We want a small robotic lawn mower to sell under our own garden brand, for people with lawns up to about 500 m² who are tired of mowing. It works inside our boundary wire and goes back to our existing dock by itself. Plan on 40,000 a year. The owner must be able to carry it, so 7.5 kg at the very most, and it has to fit a 620 x 380 x 270 mm space. It should climb a 25% slope, and cut anywhere from 20 to 60 mm, set by hand without tools. The electrics are 24 V, about 40 W on average, with an hour of mowing per charge.

It lives outdoors and people will hose it down, so IP45 for everything electrical. It will run into trees and chair legs all day, and people will grab it by the body and pick it up while it's running. It has to notice both. The blades must stop within two seconds of a lift or a press on the stop button, and the whole thing has to pass EN 50636-2-107. Owners change worn blades themselves.

The dock is fixed: a tongue 60 mm wide, 12 mm high and 70 mm long, centred 100 mm above the lawn, with two sprung pins 40 mm apart at its tip. The mower backs onto it. The contract maker is a plastics moulder with an assembly line. They work with screwdrivers and small hand presses, and nobody on that line can set a gear mesh or a sensor by feel, so it has to go together right the first time.

# The design

**What the lawn asks of the wheels**

I size everything at 7.5 kg. On a 25% slope the weight pulls back with 7.5 x 9.81 x 0.243 = 18 N. Grass drag, taken as 15% of the weight, adds 11 N. That is 29 N at the tread, or 1.4 N m on each of two wheels of 100 mm radius.

A 150 mm wheel would need less torque. But the chassis floor hangs 38 mm below the axle to enclose the drives, so it would ride 37 mm above the lawn, in the grass of a 60 mm cut. At 200 mm it rides at 62 mm.

For area, a 170 mm cut at 0.37 m/s sweeps 0.17 x 0.37 x 3600 = 226 m² an hour.

**Drives in front, cutter behind them, caster in the tail**

Placing the cutter on the axle line would give the shortest mower. The two drives leave only 25 mm between their motors. Even at the full 380 mm of width that grows to about 65 mm, and the cutter's height drum is 79 mm across. So the cutter stands 97 mm behind the axle, and a single caster trails at the tail.

The battery could sit in the nose or in the tail. Reversing hard tries to lift the caster. With the pack in the tail I estimate 6.7 kg, centred 74 mm behind the axle, so 6.7 x 9.81 x 0.074 = 4.9 N m holds the caster down. At a friction of 0.6 the tyres slip at about 3.9 N m. In the nose, the pack would cut the holding moment to about 3.9 N m, with nothing in hand.

**A sealed box under a loose shell**

Sealing the outer body would mean sealing something that must move when it is bumped. Instead, a sealed two-part chassis holds all the electrics but the charging contacts, and the shell floats over it. The halves close on a 4.2 mm EPDM cord, squeezed by a quarter, with 16 screws outside it. Magnets on the keys work Hall sensors through closed wells, so the keys need no shaft seals. A membrane vent lets the box breathe: lowering the cutter by 40 mm changes its volume by about 0.2 litre.

**From 5,800 rpm to 35**

A worm gear would be short, but it loses around half the power, which an hour on a small pack can't spare. I use three planetary stages with 12-tooth suns, 21-tooth planets and 54-tooth rings: 5.5 each, 166:1 in all. A 15 W motor at 6,600 rpm gives 0.022 N m. Times 166 and 70% efficiency, that is 2.5 N m, against the 1.4 needed.

At the 4.5 N m peak, each last-stage tooth carries 4.5 / (3 x 0.01155) / 2 = 65 N. On a 7 mm face that is about 44 MPa, too much for acetal in the long run, so those planets are sintered steel. The second stage sees 8 MPa, and both fast stages have moulded acetal planets. Two dowels centre the whole stack, so nobody adjusts a mesh.

The stainless axle runs in a 6001 and a 6901 bearing. A knock of ten times the wheel's static 28 N loads the outer one with 280 x 49 / 19 = 720 N, about half its static rating.

**Blades that give way, at a height that can be dialled**

A rigid bar blade hits stones with the whole rotor behind it. Three hardened 35 x 18 x 0.6 mm blades swing on shoulder screws instead and fold back. A 30 W motor turns their disc directly at 2,900 rpm, for 26 m/s at the blade corners.

For height, raising the wheels would mean lifting the whole mower. A thread round the motor would twist its lead. I put the motor in a cup that slides in a fixed guide. A pin on the cup rests on a helical cam, and a slot keeps the cup from turning. The ramp falls 40 mm in 270°, or 13° at its radius. With a 10 N cutter and friction of 0.2, it takes 10 x 0.036 x tan 25° = 0.17 N m. A ball detent marks each 10 mm and adds about as much, so the dial's rim needs some 13 N. The cutter can also ride up over an obstacle.

The cup has 0.45 mm of play over 40 mm of guide, at the highest and the lowest cut alike. That tilts the blade circle by about 1 mm at its edge.

**Feeling a knock and a lift**

Switches under the shell would need sealed plungers. Instead, three posts carry the shell on open-coiled springs that bend in a collision. It moves about 9 mm fore and aft, and about 7 mm sideways at the nose, before it meets the chassis. A magnet under the shell shows a three-axis Hall sensor which way it was pushed.

When the shell is lifted, each post rises up to 8 mm and takes an aluminium target away from a printed coil inside the box. The lift springs are soft, 0.34 N/mm. At 4 mm the two rear ones resist with about 4.5 N, and their bellows add a few more. I estimate that raising the tail pulls them with 16 N, so they switch first.

A lift brakes the cutter alone, so the wheels can still back off. STOP brakes everything until START is pressed. A lost magnet or a broken wire also counts as STOP.

**What the moulds ask**

At 40,000 a year the plastics are moulded, the flat metal is stamped and the steel gears are sintered.

- **Outside:** shell, skirt, upper chassis and keys are ASA, for sunlight. The lid is dark polycarbonate. The rear skirt is a separate piece because its waist would lock the shell's core.
- **Structure:** lower chassis and wheels are glass-filled polypropylene.
- **Precision pieces:** bearing housings, cup and guide are glass-filled PA6. Bearing seats are bored after moulding, since draft would spoil the fit.
- **Caster:** an 8 mm stainless rod, bent and grooved for circlips. Ten times its static 18 N, on 35 mm of trail, gives 150 MPa in the groove just below its bearings, before any notch effect. That effect must be added before release, and a thicker rod taken if the steel can't bear it.

**Wiring, assembly and service**

Motors, battery, key switch, bearings, shaft seals, O-rings and all screws but the blades' are bought. No lead runs outside. Those that come forward from the tail lie in moulded combs or clip into the upper half's ribs, and the cutter's has slack for its 40 mm.

The drives go into the lower chassis first, then the cutter, the boards and the caster. The upper half takes dial, keys and posts. Before closing, the cam is turned to its lowest stop, where the cutter's weight keeps it, and the dial is turned to its own. Pointed gear teeth then slide into mesh in time. Battery, blades, wheels and shell follow. Blades and battery come out from below without parting the two halves.

**Check against the brief**

The model that follows still lacks one change, to the roots named last. It must be made before release.

- **Size:** met, about 558 x 340 x 236 mm in a space of 620 x 380 x 270 mm.
- **Mass:** estimated at 6.7 kg, to be weighed.
- **500 m²:** to be tested. A charge of 3 Ah mows for 1.6 hours and takes 1.8 hours to refill at 1.7 A, plus the taper at the end, so six cycles a day sweep 6 x 1.6 x 226 = 2,170 m², or 4.3 passes before losses in turning.
- **25% slope:** torque met, 2.5 N m against 1.4. Grip is to be tested. Uphill the drive wheels carry only about 63% of the weight, or 46 N. They need a friction of 18 / 46 = 0.4 for the slope alone and up to 0.6 with all the drag, which wet grass may not give to a fine tread. So each tyre has 12 coarse lugs along either edge, 6 mm high and 52 mm apart, that bite into the turf, to be proved in the wet. They may mark the lawn. They may also grip hard enough to lift the caster, so the controller starts reversing gently.
- **20 to 60 mm by hand:** met, the dial's cam lowers the blades by 40 mm, from 60 to 20 mm.
- **Blades changed by the owner:** met, one screw for each, from below, with a 3 mm key.
- **24 V, 40 W, one hour:** to be tested. Six 3 Ah cells hold 6 x 3.6 x 3 = 65 Wh when new, and at 80% of their capacity still 52 Wh, or 30% in hand. Cells of 2 Ah in the same size would hold 43 Wh, which is 8% in hand when new and nothing as they age. The larger ones cost more, and a full charge takes at least 1.8 hours but mows longer in proportion.
- **IP45:** to be tested. The cutter's bellows and the dial's O-ring are the places to watch. The charging contacts lie bare, so they miss it. A diode keeps the pack's voltage off them, but the buyer must be asked to except them.
- **Blades stopped in 2 s:** about 0.0002 kg m² x 304 rad/s / 0.08 N m = 0.8 s. To be tested, with the rest of EN 50636-2-107.
- **Noticing knocks and lifts:** to be tested. The post springs bend by up to 19° at each knock, all day, and their fatigue life must be calculated first. When the mower is lifted by its nose, the one front socket must also hold its ball against about 40 N. Its post first rises 8 mm freely, and if spring and rubber then stretch 2 mm under 40 N, a jerk can reach 40 x (1 + √(1 + 2 x 8 / 2)) = 160 N, so it has to hold that, which may make the shell harder to take off.
- **Boundary wire:** to be tested, with the loop boards in nose and tail that sense it.
- **Dock:** the tongue fits on firm ground; steering onto it is to be tested. The port leaves 5 mm beside the tongue and 3 mm above and below. Where the lugs sink by their full 6 mm, the tail tips up by about 3 mm and the gap is gone. If trials on soft lawn show that, the port must be made taller. The contacts are 16 mm wide, 40 mm apart, and 53 mm inside the tail.
- **40,000 a year, no adjusting:** the processes chosen suit the volume, and dowels, stops and keyed plugs replace adjusting. But the brass inserts are set hot and the caster's roller is welded on a hot plate. The line works with screwdrivers and hand presses, so the maker must be asked about both, or these joints changed.

One need is missed in the plastics: the shell's ribs, the lid's bar and the screw bosses have sharp roots, where a hard knock would start a crack. The mower could then drop from the hand that carries it, so these roots need a radius, which may leave faint sink marks outside. How large it can be along the curved walls has still to be worked out.

design.py (build123d, millimetres) builds the pieces and their assembly, and ends with product, the parts list, where each made piece names the folder of its shop programs. Its other words: bodies: what moves as one, the first standing still; joins: how the copies of a body hold; joints: a tree, each at 0 in the pose drawn; stops: copies that meet at the end of a range; loops: pins that close a linkage; couples: gears, screws, belts and cables; followers: pushed along until they touch; rolls: how it runs on the floor; springs: their two ends; cables: drawn only; order: each copy with the way it comes from, and how far; show: about six seconds of the product at work; along: threaded on before the wire is fixed; yearly: how many are made in a year; spec: the ratings, loads, sizes and flows of such a product; drives: what moves each axis. Part 1 of 4:

FILE: design.py
import math
from functools import cache

from build123d import *

# Robotic lawn mower. x points to its left, y backward; the origin lies on the lawn under the drive axle.

# ---------------------------------------------------------------- shell, rear skirt and lid
WALL = 3
AXLE_Z = 100
ARCH_R, ARCH_Z = 125, 85
HEM_Z = 49  # lower edge of the nose and of the fins behind the wheels
SEAM_Y, SEAM_Z, SEAM_ANGLE = 122, 110, 11  # the seam between shell and rear skirt rises toward the tail
DECK_Z = 195  # the shell's deck under the lid
LID_GAP, LID_LAND = 0.8, 1.8

# Stations round the left half of the shell, from the middle of the nose to the middle of the tail.
# Each gives the foot (x, y), then flare, cheek, ridge, valley and the lid's edge (x, y, z), then the deck's edge (x, y).
FOOT_Z = 40
SHELL_NET = [
    ((0, -193), (0, -191, 80), (0, -181, 148), (0, -162, 175), (0, -151, 182), (0, -141, 186), (0, -108)),
    ((33, -192), (33, -190, 80), (32, -179, 148), (30, -160, 175), (29, -150, 182), (28, -140, 186), (22, -107)),
    ((59, -189), (58, -187, 80), (56, -176, 148), (53, -157, 175), (51, -147, 182), (49, -138, 186), (39, -106)),
    ((68, -188), (67, -185, 80), (65, -174, 148), (62, -155, 175), (59, -146, 182), (57, -137, 186), (45, -105)),
    ((91, -182), (90, -179, 84), (86, -167, 149), (81, -150, 175), (77, -141, 182), (73, -134, 186), (57, -103)),
    ((118, -173), (117, -170, 85), (110, -157, 150), (99, -143, 176), (92, -135, 182), (86, -128, 187), (66, -99)),
    ((143, -160), (141, -156, 89), (130, -144, 154), (112, -133, 180), (103, -126, 185), (95, -119, 191), (72, -94)),
    ((161, -139), (157, -135, 116), (144, -126, 165), (122, -116, 193), (110, -111, 193), (100, -105, 197), (77, -85)),
    ((169, -108), (165, -112, 154), (152, -102, 186), (129, -88, 210), (114, -83, 203), (104, -80, 206), (83, -67)),
    ((172, -72), (168, -77, 191), (155, -68, 210), (132, -57, 223), (117, -54, 211), (107, -52, 213), (88, -44)),
    ((173, -37), (169, -40, 209), (157, -35, 222), (133, -29, 230), (118, -27, 217), (108, -26, 218), (91, -22)),
    ((174, 0), (169, 0, 215), (158, 0, 227), (134, 0, 232), (119, 0, 220), (109, 0, 221), (93, 0)),
    ((174, 33), (169, 33, 211), (159, 36, 222), (135, 38, 228), (122, 38, 224), (110, 38, 225), (95, 38)),
    ((174, 64), (169, 64, 198), (160, 69, 208), (140, 71, 213), (128, 71, 222), (112, 73, 227), (97, 73)),
    ((174, 90), (169, 88, 180), (162, 93, 188), (149, 96, 194), (133, 94, 220), (116, 94, 226), (100, 98)),
    ((173, 112), (169, 110, 152), (166, 114, 168), (159, 115, 179), (140, 111, 212), (132, 115, 219), (106, 122)),
    ((172, 128), (169, 128, 134), (165, 128, 162), (162, 128, 178), (150, 126, 196), (143, 126, 207), (110, 136)),
    ((171, 144), (168, 144, 132), (164, 144, 162), (161, 144, 179), (151, 143, 194), (144, 142, 205), (112, 150)),
    ((165, 188), (162, 187, 137), (159, 186, 164), (157, 186, 181), (147, 184, 194), (140, 183, 205), (114, 183)),
    ((153, 243), (150, 242, 145), (147, 240, 168), (145, 239, 183), (135, 235, 195), (129, 232, 205), (110, 228)),
    ((133, 291), (130, 289, 152), (128, 287, 171), (126, 285, 185), (118, 279, 195), (113, 276, 204), (98, 266)),
    ((114, 324), (111, 322, 157), (109, 319, 173), (107, 316, 187), (102, 308, 195), (98, 302, 203), (85, 287)),
    ((89, 348), (87, 345, 160), (86, 341, 174), (85, 337, 188), (81, 326, 196), (78, 318, 203), (68, 300)),
    ((49, 362), (48, 359, 162), (47, 355, 175), (46, 349, 189), (45, 337, 196), (45, 328, 202), (40, 310)),
    ((0, 367), (0, 364, 163), (0, 359, 176), (0, 353, 189), (0, 340, 196), (0, 332, 202), (0, 313)),
]
BROW = [(107, 3.5), (107, 3.5), (108, 3.5), (112, 3.5), (138, 0.6)]  # ledge across the nose at the first stations: height, depth
SCOOP = {5: 2, 6: 3.5, 7: 3, 8: 1.5}  # each wheel arch runs out in a ledge round the corner of the nose: station, depth
SHELL_BLENDS = (0, 4, 6, 0, 0, 22, 5, 4, 0, 2, 0)
SHELL_INNER_BLENDS = (0, 4, 6, 1, 1, 22, 5, 4, 2, 4, 0)  # behind the nose's ledge and the lid's edge the creases are rounded
RECESS_DEPTH = 9

# Stations along the left half of the rear skirt: seam, belly, top and foot of the waist, bumper, hem (x, y, z).
SKIRT_NET = [
    ((171, 108, 113), (171, 108, 100), (170, 108, 88), (170, 108, 79), (169, 108, 70), (168, 108, 40)),
    ((168, 146, 120), (168, 145, 106), (168, 143, 90), (167, 141, 79), (167, 140, 70), (166, 137, 40)),
    ((163, 184, 128), (163, 182, 111), (163, 180, 93), (163, 176, 80), (163, 173, 70), (163, 163, 40)),
    ((161, 197, 130), (160, 196, 116), (145, 191, 93), (142, 186, 83), (146, 183, 75), (147, 172, 40)),
    ((150, 242, 139), (148, 241, 123), (127, 236, 103), (124, 234, 86), (130, 235, 77), (130, 233, 40)),
    ((130, 289, 148), (128, 288, 129), (108, 278, 110), (105, 276, 87), (111, 280, 78), (111, 280, 40)),
    ((111, 322, 154), (110, 321, 132), (92, 306, 112), (90, 304, 87), (96, 310, 78), (96, 310, 40)),
    ((87, 345, 159), (86, 345, 133), (73, 327, 113), (72, 326, 87), (77, 334, 78), (77, 334, 40)),
    ((48, 359, 161), (48, 361, 134), (42, 343, 113), (42, 342, 87), (44, 352, 78), (44, 352, 40)),
    ((0, 364, 162), (0, 366, 134), (0, 349, 113), (0, 347, 87), (0, 358, 78), (0, 358, 40)),
]
SKIRT_BLENDS = (0, 5, 3, 3, 2, 0)
SKIRT_HEM = [(166, HEM_Z), (200, 52), (370, 55)]
PORT_W, PORT_H, PORT_Z = 70, 18, 100  # the dock's tongue passes through the waist

# The lid, at the shell's stations: crest of its bevel, outline of the sunk panel, edge of the window (x, y, z).
LID_NET = [
    ((0, -120, 204), (0, -108, 210), (0, 74, 235)),
    ((25, -119, 204), (23, -107, 210), (5, 74, 235)),
    ((44, -118, 204), (41, -106, 210), (9, 74, 235)),
    ((51, -117, 204), (47, -105, 210), (11, 74, 235)),
    ((66, -115, 204), (61, -104, 210), (14, 74, 235)),
    ((77, -112, 204), (71, -102, 210), (17, 74, 235)),
    ((84, -106, 206), (76, -97, 212), (19, 74, 235)),
    ((88, -94, 210), (77, -86, 215), (22, 74, 235)),
    ((90, -72, 216), (77, -54, 223), (26, 74, 235)),
    ((92, -46, 222), (66, -30, 228), (31, 74, 235)),
    ((94, -22, 226), (63, -10, 230), (36, 74, 235)),
    ((95, 0, 228), (63, 12, 232), (42, 75, 235)),
    ((96, 38, 231), (64, 45, 235), (50, 80, 235)),
    ((98, 73, 233), (66, 78, 236), (57, 92, 235)),
    ((102, 100, 232), (68, 105, 236), (61, 111, 234)),
    ((112, 124, 229), (70, 128, 236), (62, 130, 233)),
    ((118, 138, 227), (71, 141, 235), (62, 142, 232)),
    ((119, 152, 225), (71, 154, 235), (62, 155, 231)),
    ((115, 184, 224), (71, 186, 234), (62, 186, 230)),
    ((106, 226, 220), (70, 226, 229), (61, 225, 225)),
    ((95, 267, 215), (68, 260, 224), (59, 257, 220)),
    ((85, 292, 212), (62, 280, 220), (54, 274, 216)),
    ((69, 308, 210), (51, 294, 217), (45, 286, 214)),
    ((40, 318, 209), (30, 302, 216), (27, 292, 213)),
    ((0, 321, 209), (0, 305, 216), (0, 295, 213)),
]
LID_BLENDS = (0, 3, 0, 0, 90, 2, 0)
PANEL_STEP, LIP_DEPTH, LID_CROWN_R = 2, 8, 850
WING = [(73, 131, 1), (104, 163), (92, 268), (68, 268, 1)]  # raised fields beside the window
WING_STEP = 0.6
DECK_OPENING = (120, 250, 22, 0, 165)  # width, length, corner radius, middle
HORN_Y = -20  # a horn on the chassis stands in a second opening, and stops the nose sideways
HORN_OPENING = (46, 38, 12, 0, HORN_Y)
BAR_Y, BAR_Z, BAR_LENGTH, FORK_X = -121, 194, 112, 46  # the lid's two forks stand over a bar in the shell
LID_SCREWS = [(50, -66), (82, 110), (81, 260)]
DRAINS = [(14, -136), (-14, -136)]  # rain that runs in round the lid leaves at the lowest place of its recess
SPRUE_HOLE_Y, SPRUE_HOLE_D = 10, 8  # where the sprue is drilled out of the deck
SKIRT_SCREWS, SKIRT_TAB_T = [(153, 166, 108), (129, 250, 125), (64, 331, 143)], 2.2

PILOT = {2.9: 2.3, 3.5: 2.8, 4.2: 3.3}  # holes for thread-forming screws
PRESS = 0.08  # by which a plastic seat is tighter than the steel part in it
LEAD_IN, PUNCH_LAND = 0.5, 0.2  # chamfer of the gears and pins, and the flat beside it on sintered ones
CORNER_R, ROOT_R, GROOVE_R = WALL / 2, 0.6, 0.4  # inside corners between walls, at the roots of ribs and rims, and in the grooves of O-rings
SMALL_GROOVE_W, SMALL_GROOVE_DEPTH = 2.1, 1.15  # for O-rings of 1.5 cord
SCREW_RING_SEAT_D = 8  # for a 4 x 1.5 O-ring round each screw that passes the sealed wall

# ---------------------------------------------------------------- chassis
SPLIT_Z, TRAY_Z, TOWER_Z = 135, 150, 196
TUB_HALF = [(60, -142, 30), (104, -108, 25), (104, 250, 40), (62, 312, 25)]
TOWER = (100, 230, 18, 0, 165)
TOWER_STEP_Z, TOWER_STEP = 172, 4  # the ledge that runs round the tower
HORN, HORN_Z, HORN_DRAFT, HORN_EDGE_R = (30, 14, 5, 0, HORN_Y), 205, 3, 4  # hollow, and tall enough to hold the lifted shell too
FLOOR_Z, MID_FLOOR_Z, TAIL_FLOOR_Z = 62, 74.5, 92
MID_STEP_Y, TAIL_STEP_Y = 44, 171
RIM_W, GROOVE_W, GROOVE_DEPTH, CORD_D, CORD_GROOVE_R = 8.4, 5.4, 4.2, 4.2, 0.8
EAR_Z = SPLIT_Z - 4
EARS = [(42, -155.5, -90), (117.5, -92, 0), (117.5, -44, 0), (117.5, 44, 0), (117.5, 100, 0), (117.5, 195, 0), (94.2, 288.6, 34), (40, 325.5, 90)]  # x, y, outward
COMB_Y, COMB_Z, COMB_NOTCHES, COMB_DEPTH = 34, 127, (60, 72, 84), 9  # the lower half's leads lie in notches, 11 mm below the upper half's rib
HOOD_RIBS_Y, HOOD_RIB_Z, CLIP_Z = (150, COMB_Y, -35), 138, 142.5
LIFT_LEAD, PANEL_LEAD = (74, 3), (-86, 4)  # the upper half's leads are clipped into its ribs: x, diameter
FLOOR_RIBS_X, FLOOR_RIBS_Y, FLOOR_RIB_H = (-50, 0, 50), (-98, -42), 8
# The pack stands in the tail, where it holds the caster down
BATTERY_Y, PACK_Z, PACK = 213, 95.5, (84, 39, 57)  # six 18650 cells, two wide and three high, with board and socket at one end
PAD, PAD_T, PAD_GAP = (50, 16, 3), 3, 2  # foam, squeezed between pack and bay
BATTERY_BAY, BAY_MOUTH, BAY_TOP_Z = (PACK[0] + 1, PACK[1] + 1, 1.5), (112, 44, 4), PACK_Z + PACK[2] + PAD_GAP
STRAP_X, STRAP_W, STRAP_T = 49, 16, 1.5
HATCH, HATCH_EAR_D, HATCH_GAP, GASKET_T = (122, 54, 9), 11, 1.6, 2.4  # closed-cell foam, squeezed by a third
HATCH_SCREWS = [(66, 0), (-66, 0), *((x, y) for x in (-45, 45) for y in (-31, 31))]
LEAD_X, LEAD_SLOT, PACK_SOCKET = 34, (12, 17, 3), (10, 15, 1)  # the slot passes the lead's plug
SWITCH_AT, VENT_AT = (60, 264), (-60, 264)
CONTACT_X, CONTACT_Y, CONTACT_W, CONTACT_T = 20, 299, 16, 0.8
CONTACT_REACH, CONTACT_HEIGHT, CONTACT_TAIL, CONTACT_BEND_R, CONTACT_HOLE = 13.6, 24, 7, 2.4, 4.3
TERMINAL_T, TERMINAL_L, TERMINAL_BARREL_D, TERMINAL_TURNS, WAVE_T = 0.8, 13, 3.4, (-8, -172), 0.5

# boards: size, screw holes, and where the middle of the underside lies
BOARD_T, BOARD_CORNER_R, BOARD_HOLE_D = 1.6, 3, 3.2
MAIN_BOARD, MAIN_HOLES, MAIN_AT = (170, 88), [(x, y) for x in (-50, 50) for y in (-28, 30)], (0, -70, 80)
LOOP_BOARD, LOOP_HOLES, LOOPS_AT = (96, 16), [(-26, 0), (26, 0)], [(0, -127, 80), (0, 290, 112)]  # one in the nose, one in the tail
PANEL_BOARD, PANEL_HOLES, PANEL_AT = (60, 94), [(x, y) for x in (-24, 24) for y in (-24, 41)], (0, 215, 161)
LIFT_BOARD, LIFT_HOLES, LIFT_Z = (24, 72), [(0, -31), (0, 31)], 122.6
BUMP_BOARD, BUMP_HOLES, BUMP_AT = (26, 36), [(0, -13), (0, 13)], (-40, -88, 138)
MAIN_PLUGS = {
    "battery": (77, 22), "switch": (77, 4), "dock": (77, -12), "left motor": (18, 24), "right motor": (-24, 24), "cutter": (-66, 24), "panel": (-70, -12),
    "nose loop": (-33, -38), "tail loop": (-47, -38), "bump": (-61, -38), "lift 1": (34, -38), "lift 2": (68, -38), "lift 3": (-74, -38)}
LOOP_PLUG, PANEL_PLUG, LIFT_PLUG, BUMP_PLUG, PLUG_H = (-14, 0), (0, -33), (0, -21), (-7, 0), 7

# ---------------------------------------------------------------- wheels and their drives; places are distances from the middle plane
WHEEL_X, WHEEL_W, WHEEL_SEAT_T, WHEEL_HOLE = 152, 30, 4, 5.5
LUG_R, TYRE_R, RIM_R, FACE_R = 100, 94, 91.5, 87.4
LUGS, SPOKES, SPOKE_START, FACE_T = 12, 5, 9, 2
WINDOW = [(32, -7, 2.5), (79, -14.5, 5), (79, 14.5, 5), (32, 7, 2.5)]
DISH = [(29.5, -7.5, 6), (74.5, -30, 7), (82.5, 0, 70), (74.5, 30, 7), (29.5, 7.5, 6)]
HOOK_R, HOOK_W, PAD_Z = 79, 8, 7
MODULE, SUN_TEETH, PLANET_TEETH, RING_TEETH, SHIFT = 0.7, 12, 21, 54, 0.25
STAGES, STAGE_RATIO = 3, 1 + RING_TEETH / SUN_TEETH
ORBIT_R = MODULE * (SUN_TEETH + PLANET_TEETH) / 2
RING_L, WASHER_T, GEAR_W, CARRIER_T, END_PLAY = 12, 0.6, 7, 4.4, 0.2
STAGE_PITCH = RING_L + WASHER_T
THRUST_D, THRUST_H = 7.2, 0.6  # a plastic planet runs on a collar at the root of its pin, which keeps its gates clear of the carrier
RING_R, TIE_R, LOBE_D, WASHER_BORE, PLANET_PIN_D = 22.3, 24.5, 6.4, 20, 5
DOWEL_D, DOWEL_L, DOWEL_DEPTH, DOWEL_HOLE, DOWEL_SEAT = 3, 50, 6, 3.06, 2.97  # two dowels centre the stack on the bearings
HOUSING_X, MOUNT_X, MOUNT_BORE, MOUNT_PITCH, FLANGE_T, FLANGE_GROOVE = 99, 116, 57, 50, 4, 1.55
PLATE_T = 6
PLATE_X = HOUSING_X - STAGES * STAGE_PITCH - WASHER_T - PLATE_T
AXLE_D, AXLE_FLATS, AXLE_X, AXLE_END_X, COLLAR_D = 12, 9, 94, 150, 14.5
AXLE_SHOULDERS, AXLE_FLAT_ENDS, SEAL_X = (107, 119), (98.8, 134), 127
MOTOR_D, MOTOR_PILOT_D, MOTOR_SCREW_R = 42, 16, 12.5  # 42 mm frame, three M3 on a 25 mm circle
WHEEL_MOTOR_L, WHEEL_SHAFT_D, CUTTER_MOTOR_L, SHAFT_FLAT = 42, 4, 45, 0.5

# ---------------------------------------------------------------- cutter, drawn at its highest
CUTTER_Y, CUT_HIGH, CUT_LOW = 97, 60, 20
BLADE_L, BLADE_W, BLADE_T, BLADE_HEEL, BLADE_HOLE, BEVEL_ANGLE, PIVOT_R = 35, 18, 0.6, 7.5, 6.4, 20, 57  # the blades' corners sweep 170 mm
DISC_R, DISC_Z, DISC_T, DISC_BORE = 66, 61, 2.5, 13
INSERT_D, INSERT_L, INSERT_HEAD_D, INSERT_HEAD_T, INSERT_ENTRY = 5.6, 6, 7.9, 0.8, 1.2  # the hole for a headed M4 insert, whose 6.3 knurl melts into it
HUB_D, HUB_T, HUB_BOSS_D, HUB_L, HUB_SPIGOT_D, HUB_SCREW_R, HUB_SET_Z, CUTTER_SHAFT_D = 34, 6, 17, 13.5, DISC_BORE - 0.1, 12.5, 9.5, 8
SHAFT_SHOULDER_D, SHAFT_SHORT, SHAFT_THREAD, HUB_LEAD = 10, 0.5, 12, 0.3  # an end screw draws the hub up against the shaft's shoulder
GUARD_R, GUARD_Z, GUARD_SEAT_Z, GUARD_SCREW_R, GUARD_TEETH, GUARD_T = 92, 70, 79, 25.5, 40, 2.5
CUP_Z, CUP_TOP_Z, CUP_R, CUP_BORE, MOTOR_RING_D = 80.2, 166, 31.6, 56, 34
CREST_GAP, CREST_R = 0.8, 0.3  # the hollow in each crest of the bellows, and the radius of its corners
BELLOWS_FLANGE_T, BELLOWS_BEAD_H = 1.1, 1.6  # each flange lies in a gap of 1.2, which squeezes its bead by a quarter
GUIDE_FOOT_Z, GUIDE_Z, GUIDE_R, GUIDE_SCREW_R = 84, 107.2, 35.3, 60
WELL_R, WELL_Z = 49, 106
GUIDE_BORE, GUIDE_WAIST_Z, LAND_W = 2 * CUP_R + 0.45, 124, 10  # the straight cup runs in the guide's waist, and on four lands at its foot
GUIDE_CORNER_R = 1.2  # on both sides of the guide's flange; the cam's foot is chamfered to clear it
SHUT_OFF = 3.5  # degrees of draft at the sides of the lands and round the cam's window, where steel shuts on steel
PIN_Z, PIN_D, PIN_L, PIN_HEAD_D, PIN_HEAD_L = 159.5, 5, 63, 7, 6.5
CAM_Z, CAM_TOP_Z, CAM_R, CAM_WALL, CAM_ROOF_R = GUIDE_Z + 3, 174, 35.7, 3.6, 31
HEIGHT_GEAR_Z, HEIGHT_GEAR_W, TOOTH_POINT = 177.5, 6.5, 1.2
CAM_ROOF_GAP = 1  # the cam's roof and rim pass this far under the dial's gear

# ---------------------------------------------------------------- dial and keys
DIAL_Y, DIAL_D, DIAL_TOP_Z, DIAL_DOME, DIAL_FLUTES = 125, 52, 229, 0.8, 36
HEIGHT_TEETH = DIAL_Y - CUTTER_Y  # two equal gears of module 1
DIAL_START, DIAL_SWEEP, DIAL_STEPS, TICK_R = 135, 270, 5, 35
DIAL_MARKS = [DIAL_START + k * DIAL_SWEEP / (DIAL_STEPS - 1) for k in range(DIAL_STEPS)]
SPINDLE_D, SPINDLE_FLATS, DIAL_BORE, DIAL_SEAT_Z, SPINDLE_TOP_Z = 14, 11, 14.4, 205, 212
DETENT_R, BALL_D, BALL_Z, DETENT_TOP_Z, DIAL_STOP_ANGLE = 17, 5, 197.55, 215, 22.1
SCALE, SCALE_T, SCALE_HOLE_D = (86, 119, 9, 0, 121.5), 0.5, 48
LAMP_Y = 175
LAMP_D, LAMP_HOLE_D, LAMP_WINDOW_D = 3, 3.6, 3.2  # the light guide's pegs, their holes in the deck (ISO 273 coarse), which its sealant fills, and in the scale panel
LAMPS = [(x, LAMP_Y) for x in (-24, -8, 8, 24)]
START_Y, STOP_Y, KEY_W, START_L, STOP_L = 205, 252, 62, 34, 30
START_TOP_Z, STOP_TOP_Z, KEY_FOOT_Z, KEY_SEAT_Z, KEY_TRAVEL = 226, 223, 208, 213, 4
KEY_STEM_D, KEY_MAGNET_D, KEY_MAGNET_T = 9.1, 6, 3
# Each stem is guided over 36 mm, so that a push on the key's end can't wedge it. Its magnet, north pole up, gives 12 mT at rest and 42 mT when pressed
KEY_MAGNET_Z, KEY_WELL_Z, KEY_GUIDE_Z = 172.7, 168.2, KEY_SEAT_Z - KEY_TRAVEL
FRAME_SCREWS, FRAME_DRAIN = [(22, 229.5), (-22, 229.5)], 0.8  # rain runs out under the frame

# ---------------------------------------------------------------- caster
CASTER_Y, TRAIL, ROLLER_R, ROLLER_W, STEM_D, STEM_BEND_R = 262, 35, 35, 24, 8, 12
STEM_PATH = [(0, 0, 122), (0, 0, 80), (27, 9, 66), (27, TRAIL, ROLLER_R), (-16, TRAIL, ROLLER_R)]
ROLLER_HUB, ROLLER_PLAY, ROLLER_WASHER_T = 9.5, 0.3, 1.6
CLIP_T, CLIP_GROOVE_D, CLIP_GROOVE_W = 0.8, 7.6, 0.9  # for DIN 471 circlips
CASTER_BEARINGS_Z, CASTER_SCREW_R = (93, 108), 26

# ---------------------------------------------------------------- shell posts
POSTS = [(0, -82), (80, 220), (-80, 220)]
POCKET_Z, POCKET_D, POCKET_FLOOR_T, CAP_SCREW_Y, LIFT = 128, 26, 2, 22, 8
TARGET_T, TARGET_R, TAB_R, TAB_W, TAB_H, TAB_FOLD, TAB_ANGLES = 0.5, 9.5, 10.5, 4, 3.3, 2.2, (90, 270)
PLUNGER_D, PLUNGER_SEAT_Z = 13, 131.5
FLEX_Z, FLEX_L, FLEX_R, FLEX_WIRE, FLEX_PITCH = 161, 20, 6.5, 2, 3  # wound open to both ends
STUD_BALL_Z, STUD_BALL_D, SOCKET_D = 199, 10, 22
BREATHER_D, BREATHER_Z = 1.5, 187.5  # a hole across the stud, sheltered by the socket, lets the bellows breathe as the post rises
SWAY = 19  # degrees that a post bends in a collision, until the shell's deck meets the tower or the horn, 9 mm on
BUMP_MAGNET_D, BUMP_MAGNET_T, BUMP_MAGNET_Z = 10, 5, 153  # it gives its sensor 21 mT, and 2 mT sideways for each mm of sway

# springs: wire, outside diameter, active coils, free and fitted length
LIFT_SPRING = (0.9, 15.4, 5.5, 21, TRAY_Z - PLUNGER_SEAT_Z)  # light: both rear posts rise with less than half the pull that lifts the tail
KEY_SPRING = (1, 16.6, 4, 23, KEY_SEAT_Z - TOWER_Z)
DETENT_SPRING = (0.6, 4.8, 11, 22.5, DETENT_TOP_Z - BALL_Z - 1.75)


# ================================================================ helpers
def slopes(points, steps):
    """Tangents of a curve through the points that never overshoots them; it crosses the middle plane squarely."""
    rates = [(b - a) / h for a, b, h in zip(points, points[1:], steps)]
    mean = lambda p, q: 2 * p * q / (p + q) if p * q > 0 else 0
    inner = [Vector(*map(mean, a, b)) for a, b in zip(rates, rates[1:])]
    first, last = (Vector(r.X, 0, 0) if abs(p.X) < 1e-6 else r for r, p in ((rates[0], points[0]), (rates[-1], points[-1])))
    return [first, *inner, last]


def strides(net):
    return [sum((q - p).length for p, q in zip(a, b)) / len(a) for a, b in zip(net, net[1:])]


def fair(points, steps):
    """A character line: the Bezier arcs of the fair curve through one point of each station."""
    ways = slopes(points, steps)
    return [[a, a + s * h / 3, b - t * h / 3, b] for a, b, s, t, h in zip(points, points[1:], ways, ways[1:], steps)]


def line_edges(points, steps):
    edges = [Edge.make_bezier(*arc) for arc in fair(points, steps)]
    return edges + [edge.mirror(Plane.YZ) for edge in edges]


def inset(net, depth):
    """The net of the surface that lies depth inside."""
    ways = [slopes(row, strides(net)) for row in zip(*net)]
    out = []
    for c, station in enumerate(net):
        moved = []
        for r, point in enumerate(station):
            normals = [(station[k + 1] - station[k]).cross(ways[r][c]).normalized() for k in (r - 1, r) if 0 <= k < len(station) - 1]
            a, b = normals[0], normals[-1]
            moved.append(point + (a + b) * (depth / (1 + a.dot(b))))
        out.append(moved)
    return out


def bands(net, blends, steps):
    """The faces between neighbouring character lines, with a blend of the given reach along each line, on both sides of the mower."""
    rows, runs, last = list(zip(*net)), [], [station[0] for station in net]
    for r in range(1, len(rows)):
        if not blends[r]:
            runs.append([last, last := rows[r]])
            continue
        reach = [min(blends[r], 0.45 * (a - p).length, 0.45 * (b - p).length) for a, p, b in zip(*rows[r - 1:r + 2])]
        before, after = ([p + (q - p).normalized() * s for p, q, s in zip(rows[r], rows[k], reach)] for k in (r - 1, r + 1))
        runs += [[last, before], [before, rows[r], last := after]]
    faces = [Face.make_bezier_surface(list(patch)) for run in runs for patch in zip(*(fair(line, steps) for line in run))]
    return faces + [face.mirror(Plane.YZ) for face in faces]


def sewn(faces):
    solid = Solid(Shell(faces))
    return solid if solid.volume > 0 else Solid(solid.wrapped.Reversed())


def sculpted(net, blends, steps):
    """The solid inside a net whose first and last lines are level."""
    return sewn(bands(net, blends, steps) + [Face(Wire(line_edges([station[k] for station in net], steps))) for k in (0, -1)])


def rounded(points, radius=0):
    """A polygon as a face; a third number rounds that corner, else radius does."""
    corners, marks, edges = [Vector(p[0], p[1]) for p in points], [], []
    for k, p in enumerate(corners):
        r = points[k][2] if len(points[k]) > 2 else radius
        a, b = (corners[k - 1] - p).normalized(), (corners[(k + 1) % len(corners)] - p).normalized()
        half = math.radians(a.get_angle(b)) / 2
        marks.append((p + a * (r / math.tan(half)), p + (a + b).normalized() * (r / math.sin(half) - r), p + b * (r / math.tan(half))) if r else (p, p, p))
    for (start, mid, end), following in zip(marks, marks[1:] + marks[:1]):
        edges += [Edge.make_three_point_arc(start, mid, end)] if (end - start).length > 1e-9 else []
        edges.append(Edge.make_line(end, following[0]))
    return Face(Wire(edges))


def both(half):
    """A whole outline from its left half, listed front to back."""
    return [*half, *((-p[0], *p[1:]) for p in reversed(half) if p[0])]


def across(points, x0=-250, x1=250):
    """A side profile (y, z) carried across the mower."""
    return Solid.extrude(Plane.YZ.offset(x0) * rounded(points), (x1 - x0, 0, 0))


def seam_z(y):
    return SEAM_Z + (y - SEAM_Y) * math.tan(math.radians(SEAM_ANGLE))


def mirrored(spots):
    return [(side * p[0], *p[1:]) for p in spots for side in (1, -1)]


def polar(radius, angle):
    return radius * math.cos(math.radians(angle)), radius * math.sin(math.radians(angle))


def ring_of(radius, count, start=0):
    return [polar(radius, start + 360 * k / count) for k in range(count)]


def oblong(width, length, radius=0, x=0, y=0):
    return [(x + i * width / 2, y + j * length / 2, radius) for i, j in ((1, -1), (1, 1), (-1, 1), (-1, -1))]


def grown(points, by):
    """The outline of rounded(points), moved outward."""
    corners = [Vector(p[0], p[1]) for p in points]
    turn = math.copysign(1, sum(a.cross(b).Z for a, b in zip(corners, corners[1:] + corners[:1])))
    out = []
    for k, p in enumerate(corners):
        a, b = (p - corners[k - 1]).normalized(), (corners[(k + 1) % len(corners)] - p).normalized()
        q = p + Vector(a.Y + b.Y, -a.X - b.X) * (turn * by / (1 + a.dot(b)))
        r = points[k][2] if len(points[k]) > 2 else 0
        out.append((q.X, q.Y, max(r + by * turn * math.copysign(1, a.cross(b).Z), 0.3) if r else 0))
    return out


def lean(z0, z1, draft):
    return abs(z1 - z0) * math.tan(math.radians(draft))


def drafted(points, z0, z1, draft=1, grow=0):
    """A prism that has the outline at z0 and narrows toward z1."""
    ends = [Pos(0, 0, z) * rounded(grown(points, by)).outer_wire() for z, by in ((z0, grow), (z1, grow - lean(z0, z1, draft)))]
    return Solid.make_loft(ends, ruled=True)


def peg(d, z0, z1, draft=0):
    """A round peg or hole that has the diameter d at z0 and narrows toward z1."""
    base = Plane((0, 0, z0), x_dir=(1, 0, 0), z_dir=(0, 0, z1 - z0))
    return Solid.make_cone(d / 2, d / 2 - lean(z0, z1, draft), abs(z1 - z0), base) if draft else Solid.make_cylinder(d / 2, abs(z1 - z0), base)


def lead_in(d, mouth, way, size=LEAD_IN):
    """The chamfer of a hole's mouth; way: up or down into the hole."""
    return peg(d + 2 * size, mouth, mouth + way * (size + 0.1), 45)


def section(points):
    """A half section (radius, z) to revolve."""
    return Plane.XZ * rounded(points)


def spun(points):
    return Solid.revolve(section(points), 360, Axis.Z)


def rib(a, b, root, tip, thickness=1.8):
    """A rib from a to b, as thick as given at its tip."""
    along = Vector(b[0] - a[0], b[1] - a[1])
    side = Vector(-along.Y, along.X).normalized() * thickness / 2
    return drafted([(p[0] + k * side.X, p[1] + k * side.Y) for p, k in ((a, -1), (b, -1), (b, 1), (a, 1))], tip, root, -0.6)


def holes(spots, d, z0, z1, draft=0):
    with Locations(*spots):
        add(peg(d, z0, z1, draft), mode=Mode.SUBTRACT)


def pilot(screw, mouth, floor):
    """A cored hole for a thread-forming screw."""
    return peg(PILOT[screw], mouth, floor, 0.6)


def pilots(spots, screw, mouth, floor):
    with Locations(*spots):
        add(pilot(screw, mouth, floor), mode=Mode.SUBTRACT)


def bosses(spots, screw, root, tip, depth):
    """Bosses for thread-forming screws that enter at the tip."""
    with Locations(*spots):
        add(peg(2.2 * screw, tip, root, -0.6))
    pilots(spots, screw, tip, tip + math.copysign(depth, root - tip))


def blind_bosses(spots, screw, face, end):
    """Closed bosses behind a wall, for screws that enter through its face."""
    way = math.copysign(1, end - face)
    with Locations(*spots):
        add(peg(2.2 * screw, end, face + way, -1))
    pilots(spots, screw, face, end - way * 2.2)


def ring_seats(spots, face, way):
    """Seats for the O-rings round screws; way: up or down into the wall."""
    holes(spots, SCREW_RING_SEAT_D, face, face + way * SMALL_GROOVE_DEPTH)


def small_groove(bore, face, way):
    """The groove for an O-ring of 1.5 cord."""
    inner, outer, floor = (bore + 1.5 - SMALL_GROOVE_W) / 2, (bore + 1.5 + SMALL_GROOVE_W) / 2, face + way * SMALL_GROOVE_DEPTH
    revolve(section([(inner, face), (outer, face), (outer, floor, GROOVE_R), (inner, floor, GROOVE_R)]), Axis.Z, mode=Mode.SUBTRACT)


def flatted(d, across_flats, z0, z1, draft=0):
    """A round with two flats."""
    return peg(d, z0, z1, draft) & drafted(oblong(2 * d, across_flats), z0, z1, draft)


def toothed(module, teeth, shift=0, backlash=0.1, tip=1, root=1.25):
    """An involute spur gear, 20 degrees, with a tooth on +x. With tip and root swapped and negative backlash it is the inside of a ring gear."""
    pitch, pressure = module * teeth / 2, math.radians(20)
    base, top, foot = pitch * math.cos(pressure), pitch + module * (tip + shift), pitch - module * (root - shift)
    involute = lambda r: math.tan(a := math.acos(min(base / r, 1))) - a
    half = lambda r: math.degrees((module * (math.pi / 2 + 2 * shift * math.tan(pressure)) - backlash) / (2 * pitch) + involute(pitch) - involute(r))
    start, edges = max(base, foot), []
    for k in range(teeth):
        at = lambda r, side, k=k: polar(r, 360 * k / teeth + side * half(r))
        for side in (-1, 1):
            edges.append(Edge.make_three_point_arc(*(at(r, side) for r in (start, 0.6 * start + 0.4 * top, top))))
            edges += [Edge.make_line(at(foot, side), at(start, side))] if start > foot else []
        edges += [Edge.make_line(at(top, -1), at(top, 1)), Edge.make_line(at(foot, 1), at(foot, -1, k + 1))]
    return Face(Wire(edges))


def prism(face, z0, z1):
    return Solid.extrude(Pos(0, 0, z0) * face, (0, 0, z1 - z0))


def corners(shape, inside=True):
    """The sharp inside corners of a solid, or its sharp outside edges."""
    sides, found = {}, ShapeList()
    for face in shape.faces():
        for edge in face.edges():
            sides.setdefault(edge, []).append(face)
    for edge, faces in sides.items():
        a, b = (faces[k].normal_at(edge @ 0.5) for k in (0, -1))
        if a.get_angle(b) > 30 and shape.solid().is_inside(edge @ 0.5 + (a - b).normalized() * 0.05) == inside:
            found.append(edge)
    return found


def level_edges(shape, z):
    """The edges that lie flat at a height."""
    return shape.edges().filter_by(lambda edge: all(abs((edge @ t).Z - z) < 1e-4 for t in (0, 0.5, 1)))


def round_end(solid, z, radius=CORNER_R):
    """A solid whose end at that height is rounded all round; as a pocket it leaves a radius round its floor."""
    return solid.fillet(radius, level_edges(solid, z))


def footed(solid, z, radius=CORNER_R):
    """An upright solid from a floor at that height on, with a radius round its foot."""
    box = solid.bounding_box()
    way = math.copysign(1, box.center().Z - z)
    floor = prism(rounded(oblong(box.size.X + 4 * radius, box.size.Y + 4 * radius, 0, box.center().X, box.center().Y)), z, z - 2 * way)
    stood = solid.fuse(floor).solid()
    return stood.fillet(radius, corners(stood).filter_by_position(Axis.Z, z - 0.01, z + 0.01)).cut(floor)


def hits(solid, start, way):
    """How far from start a line meets the solid's faces, nearest first."""
    distances = ((point - Vector(start)).dot(Vector(way)) for point, _ in solid.find_intersection_points(Axis(start, way)))
    return sorted(d for d in distances if d > 0)


# ================================================================ shell, rear skirt and lid
@cache
def shell_net():
    net = []
    for k, (foot, *lines, deck) in enumerate(SHELL_NET):
        flare, cheek, ridge, valley, edge = map(Vector, lines)
        height, depth = BROW[k] if k < len(BROW) else (None, 0)
        share = (height - flare.Z) / (cheek.Z - flare.Z) if height else max(0.7 - 0.15 * (k - len(BROW)), 0.3)
        brow, above = (flare + (cheek - flare) * part + Vector(0, way * depth / 2, 0) for part, way in ((share, -1), (share + 0.06, 1)))
        scoop = flare + (brow - flare) * (0.16 / share) + Vector(-foot[0], -foot[1]).normalized() * SCOOP.get(k, 0)
        deck = Vector(*deck, DECK_Z)
        inward = Vector(deck.X - edge.X, deck.Y - edge.Y).normalized()
        floor = edge + inward * 1.5 - Vector(0, 0, RECESS_DEPTH if edge.Z < DECK_Z + 6 else 0.5 * (edge.Z - DECK_Z + RECESS_DEPTH))
        net.append([Vector(*foot, FOOT_Z), flare, scoop, brow, above, cheek, ridge, valley, edge, floor, deck])
    return net


def shell_layer(depth):
    level = lambda p, z: Vector(p.X, p.Y, z)
    return [[level(s[0], FOOT_Z), *s[1:-1], level(s[-1], DECK_Z - depth)] for s in inset(shell_net(), depth)]


@cache
def shell_body(depth=0):
    """All that lies under the shell's skin, or depth inside it."""
    return sculpted(shell_layer(depth), SHELL_INNER_BLENDS if depth else SHELL_BLENDS, strides(shell_net()))


def arch():
    """The wheel arches, whose legs spread a little toward the hem."""
    r, turn = ARCH_R, math.radians(4)
    y, z = r * math.cos(turn), ARCH_Z + r * math.sin(turn)
    foot = y + z * math.tan(turn)
    edges = [Edge.make_three_point_arc((-y, z), (0, ARCH_Z + r), (y, z)), *Wire.make_polygon([(y, z), (foot, 0), (-foot, 0), (-y, z)], close=False).edges()]
    side = Solid.extrude(Plane.YZ.offset(146) * Face(Wire(edges)), (100, 0, 0))
    return [side, side.mirror(Plane.YZ)]


def under_shell():
    """All that lies below the shell's lower edge: hem, arches and seam."""
    r, hem = ARCH_R, HEM_Z
    line = [(-260, 0), (-260, hem + 3), (-190, hem + 3), (-r - 3, hem - 1, 13), (-r + 6, 120), (SEAM_Y - 20, seam_z(SEAM_Y - 20)), (430, seam_z(430)), (430, 0)]
    return across(line).fuse(*arch())


def along_y(shape, x, z):
    """Lays a shape built along z so that its z runs backward."""
    return Plane((x, 0, z), x_dir=(1, 0, 0), z_dir=(0, 1, 0)) * shape


@cache
def shell_ribs():
    """Ribs inside the shell; each ends in a tab below the seam, for a screw into the rear skirt."""
    ribs = []
    for x, y, z in SKIRT_SCREWS:
        seam = seam_z(y) + 1
        outline = [(x - 6, z - 6, 3), (x + 6, z - 6, 3), (x + 6.5, seam), (x + 60, seam), (x + 60, 196), (x - 7.5, 196)]
        blade = Solid.extrude(Plane.XZ.offset(-y - 2) * rounded(outline), (0, -8, 0))
        half = [(SKIRT_TAB_T / 2 + (level - z - 2) * math.tan(math.radians(0.55)), level) for level in (z - 7, 197)]
        blade &= across([(y - SKIRT_TAB_T / 2 + t, level) for t, level in both(half)])
        ribs.append(blade.cut(along_y(peg(4.5, y - 6, y + 3), x, z)) & shell_body(WALL / 2))
    return ribs + [r.mirror(Plane.YZ) for r in ribs]


def bar_blank():
    bar = across([(BAR_Y - 1.7, 180), (BAR_Y - 1.5, BAR_Z, 1.4), (BAR_Y + 1.5, BAR_Z, 1.4), (BAR_Y + 1.7, 180)])
    return bar & drafted(oblong(BAR_LENGTH, 20, 0, 0, BAR_Y), 179, 200)


def magnet_post():
    """It hangs from the deck, and carries the collision sensor's magnet."""
    post = peg(BUMP_MAGNET_D + 4, BUMP_MAGNET_Z, DECK_Z - 1, -0.6)
    seat = BUMP_MAGNET_Z + BUMP_MAGNET_T
    return Pos(*BUMP_AT[:2]) * post.cut(peg(BUMP_MAGNET_D + 0.2, BUMP_MAGNET_Z, seat, 0.6), peg(BUMP_MAGNET_D - 1, seat, DECK_Z, 0.6))


def deck_openings(z0, z1):
    posts = [Pos(*p) * peg(SOCKET_D, z0, z1) for p in POSTS]
    return [*(prism(rounded(oblong(*opening)), z0, z1) for opening in (DECK_OPENING, HORN_OPENING)), *posts, *(Pos(*p) * peg(4.5, z0, z1) for p in mirrored(LID_SCREWS))]


def drains():
    return [Pos(*p) * peg(5, 183, 170, 0.6) for p in DRAINS]


def make_shell():
    with BuildPart() as shell:
        add(sculpted([[*a[::-1], *b] for a, b in zip(shell_layer(WALL), shell_layer(0))], SHELL_INNER_BLENDS[::-1] + SHELL_BLENDS, strides(shell_net())), clean=False)
        add([under_shell(), *drains(), *deck_openings(DECK_Z - WALL - 1, DECK_Z + 1), Pos(0, SPRUE_HOLE_Y) * peg(SPRUE_HOLE_D, DECK_Z - WALL - 1, DECK_Z + 1)], mode=Mode.SUBTRACT, clean=False)
        add([*shell_ribs(), magnet_post(), bar_blank().cut(shell_body(WALL / 2))], clean=False)
    return shell.part


def skirt_layer(depth):
    """The skirt's net, run out past its hem, its seam and the arch."""
    layer = []
    for hem, *lines, belly, seam in inset([[Vector(p) for p in reversed(station)] for station in SKIRT_NET], depth):
        top = seam + (seam - belly) * ((seam_z(seam.Y) + 6 - seam.Z) / (seam.Z - belly.Z))
        layer.append([Vector(hem.X, hem.Y, FOOT_Z), *lines, belly, Vector(top.X, top.Y, seam_z(top.Y) + 6)])
    front = SKIRT_NET[0][0][1]
    layer[0] = [Vector(p.X, front, p.Z) for p in layer[0][:-1]] + [Vector(layer[0][-1].X, front, seam_z(front) + 6)]
    return layer


def open_ended(net, blends, steps):
    """The faces of a net that begins in a plane across the mower, and their edges in that plane."""
    faces = bands(net, blends, steps)
    return faces, [e for face in faces for e in face.edges() if max(v.Y for v in e.vertices()) < net[0][0].Y + 1e-6]


@cache
def skirt_body(depth=0):
    """All that lies within the rear skirt, or depth inside it."""
    net, steps = skirt_layer(depth), strides(skirt_layer(0))
    faces, front = open_ended(net, SKIRT_BLENDS[::-1], steps)
    chords = [Edge.make_line(p, (-p.X, p.Y, p.Z)) for p in (net[0][0], net[0][-1])]
    lids = [Face(Wire([chord, *line_edges([station[k] for station in net], steps)])) for k, chord in zip((0, -1), chords)]
    return sewn(faces + lids + [Face(Wire(front + chords))])


def skirt_wall():
    net = [[*a, *b[::-1], a[0]] for a, b in zip(skirt_layer(0), skirt_layer(WALL))]
    faces, front = open_ended(net, (*SKIRT_BLENDS[::-1], *SKIRT_BLENDS, 0), strides(skirt_layer(0)))
    return sewn(faces + [Face(wire) for wire in Wire.combine(front)])


def skirt_edge():
    """The skirt's outline from the side: front edge, hem and seam."""
    return Plane.YZ * rounded([(SEAM_Y - 20, seam_z(SEAM_Y - 20)), (ARCH_R - 6, 100), (ARCH_R + 3, HEM_Z - 1, 13), *SKIRT_HEM, (430, SKIRT_HEM[-1][1]), (430, seam_z(430))])


def beside_skirt():
    """All that lies above, ahead of and below the rear skirt."""
    return across([(60, 0), (60, 260), (440, 260), (440, 0)], -251, 251).cut(Solid.extrude(Pos(-260, 0) * skirt_edge(), (520, 0, 0))).fuse(*arch())


@cache
def skirt_bosses():
    made = []
    for x, y, z in SKIRT_SCREWS:
        boss = peg(7.8, y, y + 60, -0.6).fuse(drafted(oblong(30, 1.6, 0, 17.5, 0), y + 1, y + 60, -0.6)).cut(pilot(4.2, y, y + 60))
        made.append(along_y(boss, x, z) & skirt_body(WALL / 2))
    return made + [boss.mirror(Plane.YZ) for boss in made]


def dock_port():
    return along_y(drafted(oblong(PORT_W, PORT_H, 5), 332, 352, -1), 0, PORT_Z)


def make_rear_skirt():
    with BuildPart() as skirt:  # a piece of its own, since its waist would lock the shell's core
        add(skirt_wall(), clean=False)
        add([beside_skirt(), dock_port()], mode=Mode.SUBTRACT, clean=False)
        add(skirt_bosses(), clean=False)
    return skirt.part


@cache
def lid_layer(depth):
    """The net of the lid's outside, or of the surface that lies depth below it."""
    steps, down = strides(shell_net()), Vector(0, 0, -1)
    rim, (crests, panels, windows) = [s[-3] for s in shell_net()], ([Vector(p) for p in row] for row in zip(*LID_NET))
    to_rim, to_panel, to_window = ([Vector(-way.Y, way.X).normalized() for way in slopes(row, steps)] for row in (rim, panels, windows))
    bevel = inset([[edge + way * LID_GAP - down * 0.5, crest, panel] for edge, way, crest, panel in zip(rim, to_rim, crests, panels)], depth)
    net = []
    for (edge, crest, _), panel, window, a, b in zip(bevel, panels, windows, to_panel, to_window):
        step = PANEL_STEP * min((window - panel).length / 30, 1)
        panel, window = panel + (down - a * 0.6) * depth, window + (down - b * 0.8) * depth
        sunk = panel + a * 2.5 + down * step
        crown = (sunk + window) / 2 - down * ((window.Y - sunk.Y) ** 2 / (4 * LID_CROWN_R))
        crown = Vector(window.X, crown.Y, crown.Z) if window.Y - sunk.Y > 10 else crown
        net.append([edge, crest, panel, sunk, crown, window, window + b * (0.5 - 0.1 * depth) + down * (LIP_DEPTH - depth)])
    return net


def lid_land():
    """The foot of the short upright land round the lid."""
    return [station[0] - Vector(0, 0, LID_LAND) for station in lid_layer(0)]


@cache
def lid_wall():
    net = [[foot, *a, *b[::-1], foot] for foot, a, b in zip(lid_land(), lid_layer(0), lid_layer(WALL))]
    return sewn(bands(net, (0, *LID_BLENDS, *LID_BLENDS[::-1], 0), strides(shell_net())))


@cache
def lid_wings():
    wing = prism(rounded(WING, 6), 200, 250) & (Pos(0, 0, WING_STEP) * lid_wall())
    return [wing, wing.mirror(Plane.YZ)]

@cache
def lid_feet():
    """Six screw bosses and the two forks under the lid."""
    feet = []
    for x, y in LID_SCREWS:
        under = DECK_Z + hits(lid_wall(), (x, y, DECK_Z), (0, 0, 1))[0]
        feet.append(Pos(x, y) * peg(8.6, DECK_Z, under + WALL / 2, -0.6).cut(pilot(4.2, DECK_Z, under - 0.5)))
    under = 190 + hits(lid_wall(), (FORK_X, BAR_Y, 190), (0, 0, 1))[0]
    outline = [(-5, BAR_Z - 4), (-1.9, BAR_Z - 4), (-1.8, BAR_Z), (1.8, BAR_Z), (1.9, BAR_Z - 4), (5, BAR_Z - 4), (5.5, under + 4), (-5.5, under - 2)]
    fork = across([(BAR_Y + y, z) for y, z in outline]) & drafted(oblong(2.2, 30, 0, FORK_X, BAR_Y), BAR_Z - 5, 215, -0.6)
    return [shape for foot in (*feet, fork) for shape in (foot, foot.mirror(Plane.YZ))]


def make_lid():
    with BuildPart() as lid:
        add(lid_wall(), clean=False)
        add([*lid_wings(), *lid_feet()], clean=False)
    return lid.part


# ================================================================ chassis
SIDES = (1, -1)
TUB = both(TUB_HALF)
MOUNT_HOLES = ring_of(MOUNT_PITCH / math.sqrt(2), 4, 45)
CASTER_SCREWS = ring_of(CASTER_SCREW_R, 3, 90)
GUIDE_SCREWS = ring_of(GUIDE_SCREW_R, 4, 45)
EAR_SPOTS = mirrored([ear[:2] for ear in EARS])
CONTACTS = mirrored([(CONTACT_X, CONTACT_Y)])
CAP_SCREWS = [(x, y + k * CAP_SCREW_Y) for x, y in POSTS for k in (1, -1)]


def moved(spots, at):
    return [(p[0] + at[0], p[1] + at[1]) for p in spots]


def drive_frame(side):
    """z runs outward along the drive axle, x upward."""
    return Plane((0, 0, AXLE_Z), x_dir=(0, 0, 1), z_dir=(side, 0, 0)).location


def ear_webs(width, reach, z0, z1):
    webs = [Pos(x, y) * Rot(0, 0, turn) * drafted([(-reach, -width / 2), (width / 2, -width / 2, width / 2 - 0.2), (width / 2, width / 2, width / 2 - 0.2), (-reach, width / 2)], z0, z1) for x, y, turn in EARS]
    return webs + [web.mirror(Plane.YZ) for web in webs]


@cache
def tub(depth):
    """The lower chassis as a solid, or the room that lies depth inside it."""
    steps = [(MID_STEP_Y - depth, 55), (MID_STEP_Y + 2 - depth, MID_FLOOR_Z + depth), (TAIL_STEP_Y - depth, MID_FLOOR_Z + depth), (TAIL_STEP_Y + 3 - depth, TAIL_FLOOR_Z + depth), (340, TAIL_FLOOR_Z + depth), (340, 55)]
    body = drafted(TUB, SPLIT_Z, FLOOR_Z + depth, 1.5, -depth).cut(across(steps), Pos(0, CUTTER_Y) * peg(2 * (GUARD_R + 4 + depth), MID_FLOOR_Z + depth, 55, -5)).solid()
    # each bend of the wall is rounded with half the wall inside, and with one wall more outside
    for radius, inside in sorted(((CORNER_R + WALL - depth, False), (CORNER_R + depth, True)), reverse=True):
        body = body.fillet(radius, corners(body, inside).filter_by_position(Axis.Z, 0, SPLIT_Z - 1))
    socket = Pos(0, CASTER_Y) * round_end(peg(31 + 2 * depth, 126 + depth, TAIL_FLOOR_Z + depth - 1, -1), 126 + depth, CORNER_R + depth)
    mouth = drafted(oblong(*BAY_MOUTH, 0, BATTERY_Y), PACK_Z + depth, TAIL_FLOOR_Z + depth - 1, -1, depth)
    mouth = mouth if depth else round_end(mouth, PACK_Z, 1)
    return body.cut(*((footed(shape, TAIL_FLOOR_Z + depth) for shape in (mouth, socket)) if depth == WALL else (mouth, socket)))


def make_lower_chassis():
    groove_z, under_rim = SPLIT_Z - GROOVE_DEPTH, SPLIT_Z - GROOVE_DEPTH - WALL
    with BuildPart() as chassis:
        add(tub(0))
        add(drafted(TUB, SPLIT_Z, under_rim, 1, RIM_W))
        fillet(corners(chassis.part).filter_by_position(Axis.Z, under_rim - 0.01, SPLIT_Z), CORNER_R)
        add(ear_webs(11, 6.5, SPLIT_Z, EAR_Z))
        # wheel drive mounts: a collar and four closed bosses on each side
        for side in (1, -1):
            with Locations(drive_frame(side)):
                add([peg(MOUNT_BORE + 8, MOUNT_X, 101, -1), *(Pos(*p) * peg(9, MOUNT_X, 101, -1) for p in MOUNT_HOLES)])
        add(tub(WALL), mode=Mode.SUBTRACT)
        for side in (1, -1):
            with Locations(drive_frame(side)):
                add([peg(MOUNT_BORE, 98, MOUNT_X, -0.6), *(Pos(*p) * pilot(4.2, MOUNT_X, MOUNT_X - 13) for p in MOUNT_HOLES)], mode=Mode.SUBTRACT)
        # seal groove
        add(round_end(drafted(TUB, SPLIT_Z, groove_z, 1, GROOVE_W).cut(drafted(TUB, SPLIT_Z, groove_z, -1)), groove_z, CORD_GROOVE_R), mode=Mode.SUBTRACT)
        holes(EAR_SPOTS, 4.5, EAR_Z, SPLIT_Z)
        # well for the cutter, with the guide's bosses
        with Locations((0, CUTTER_Y)):
            add(footed(peg(2 * WELL_R + 7, WELL_Z, MID_FLOOR_Z + 2, -1), MID_FLOOR_Z + WALL))
            add([rib(polar(WELL_R + 1, a), polar(GUIDE_SCREW_R - 3, a), MID_FLOOR_Z + 1, WELL_Z - 3) for a in range(45, 360, 90)])
            add([rib(polar(WELL_R + 1, a), polar(101, a), MID_FLOOR_Z + 1, MID_FLOOR_Z + 14) for a in (0, 180)])
            add(peg(2 * WELL_R, WELL_Z, MID_FLOOR_Z, -1), mode=Mode.SUBTRACT)
        bosses(moved(GUIDE_SCREWS, (0, CUTTER_Y)), 4.2, MID_FLOOR_Z + 1, GUIDE_Z, 29)
        add([rib((side * 92, y), (side * 102, y), floor + 1, SPLIT_Z - 8) & tub(1) for side in (1, -1) for y, floor in ((-68, FLOOR_Z), (55, MID_FLOOR_Z), (140, MID_FLOOR_Z), (160, MID_FLOOR_Z))])
        fillet(chassis.edges(Select.NEW), ROOT_R)
        grid = [rib((x, FLOOR_RIBS_Y[0]), (x, FLOOR_RIBS_Y[1]), FLOOR_Z + 1, FLOOR_Z + FLOOR_RIB_H) for x in FLOOR_RIBS_X]
        add(Part().fuse(*grid, *(rib((-102, y), (102, y), FLOOR_Z + 1, FLOOR_Z + FLOOR_RIB_H) & tub(1) for y in FLOOR_RIBS_Y)))
        fillet(chassis.edges(Select.NEW), ROOT_R)
        # cable combs
        add([rib((side * (COMB_NOTCHES[0] - 7), COMB_Y), (side * 110, COMB_Y), FLOOR_Z, COMB_Z) & tub(1) for side in SIDES])
        fillet(chassis.edges(Select.NEW), WALL / 3)
        with Locations(*mirrored([(x, COMB_Y) for x in COMB_NOTCHES])):
            add(drafted(oblong(7.6, 6), COMB_Z, COMB_Z - COMB_DEPTH, 2), mode=Mode.SUBTRACT)
        # battery bay, boards and caster
        bay = drafted(oblong(*BATTERY_BAY, 0, BATTERY_Y), BAY_TOP_Z + WALL, PACK_Z + 2, -0.6, WALL)
        add(footed(round_end(bay, BAY_TOP_Z + WALL, WALL + 1), PACK_Z + WALL, 1))
        add(round_end(drafted(oblong(*BATTERY_BAY, 0, BATTERY_Y), BAY_TOP_Z, PACK_Z - 1, -0.6), BAY_TOP_Z, 1), mode=Mode.SUBTRACT)
        blind_bosses(mirrored([(STRAP_X, BATTERY_Y)]), 3.5, PACK_Z, PACK_Z + 15)
        blind_bosses(moved(HATCH_SCREWS, (0, BATTERY_Y)), 3.5, TAIL_FLOOR_Z, TAIL_FLOOR_Z + 12.5)
        bosses(moved(MAIN_HOLES, MAIN_AT), 2.9, FLOOR_Z + 1, MAIN_AT[2], 15)
        for at, floor in zip(LOOPS_AT, (FLOOR_Z, TAIL_FLOOR_Z)):
            bosses(moved(LOOP_HOLES, at), 2.9, floor + 1, at[2], at[2] - floor - WALL)
        blind_bosses(moved(CASTER_SCREWS, (0, CASTER_Y)), 4.2, TAIL_FLOOR_Z, TAIL_FLOOR_Z + 17)
        add(prism(rounded(oblong(*LEAD_SLOT, LEAD_X, BATTERY_Y)), BAY_TOP_Z, BAY_TOP_Z + WALL), mode=Mode.SUBTRACT)
        for spots, d in (([SWITCH_AT, VENT_AT], 12.3), (CONTACTS, CONTACT_HOLE)):
            holes(spots, d, TAIL_FLOOR_Z, TAIL_FLOOR_Z + WALL)
        ring_seats(CONTACTS, TAIL_FLOOR_Z, 1)
    return chassis.part


def hood(depth):
    """The upper chassis as a solid, or the room that lies depth inside it."""
    tower = drafted(oblong(*TOWER), TOWER_Z - depth, SPLIT_Z + 5, -8, -0.86 * depth)
    tower = tower.fillet(6 - depth, tower.edges().group_by(Axis.Z)[-1])
    step = drafted(oblong(*TOWER), TOWER_STEP_Z - depth, SPLIT_Z + 5, -8, lean(TOWER_Z, TOWER_STEP_Z, 8) + TOWER_STEP - 0.86 * depth)
    horn = round_end(drafted(oblong(*HORN), HORN_Z - depth, SPLIT_Z + 5, -HORN_DRAFT, -depth), HORN_Z - depth, HORN_EDGE_R - depth)
    tray = drafted(TUB, SPLIT_Z - 2 * bool(depth), TRAY_Z - depth, 3, -depth)
    body = tray.fillet(5 - depth, tray.edges().group_by(Axis.Z)[-1]).fuse(tower, round_end(step, TOWER_STEP_Z - depth) if depth else step, horn).solid()
    return body if depth else body.fillet(CORNER_R, corners(body))


def lead_clip(x, d, y):
    """A keyhole in a rib, whose throat is narrower than the lead."""
    return [drafted(oblong(d + 0.6, 6, 0, x, y), HOOD_RIB_Z, CLIP_Z, 7), along_y(peg(d + 0.1, y - 3, y + 3), x, CLIP_Z)]
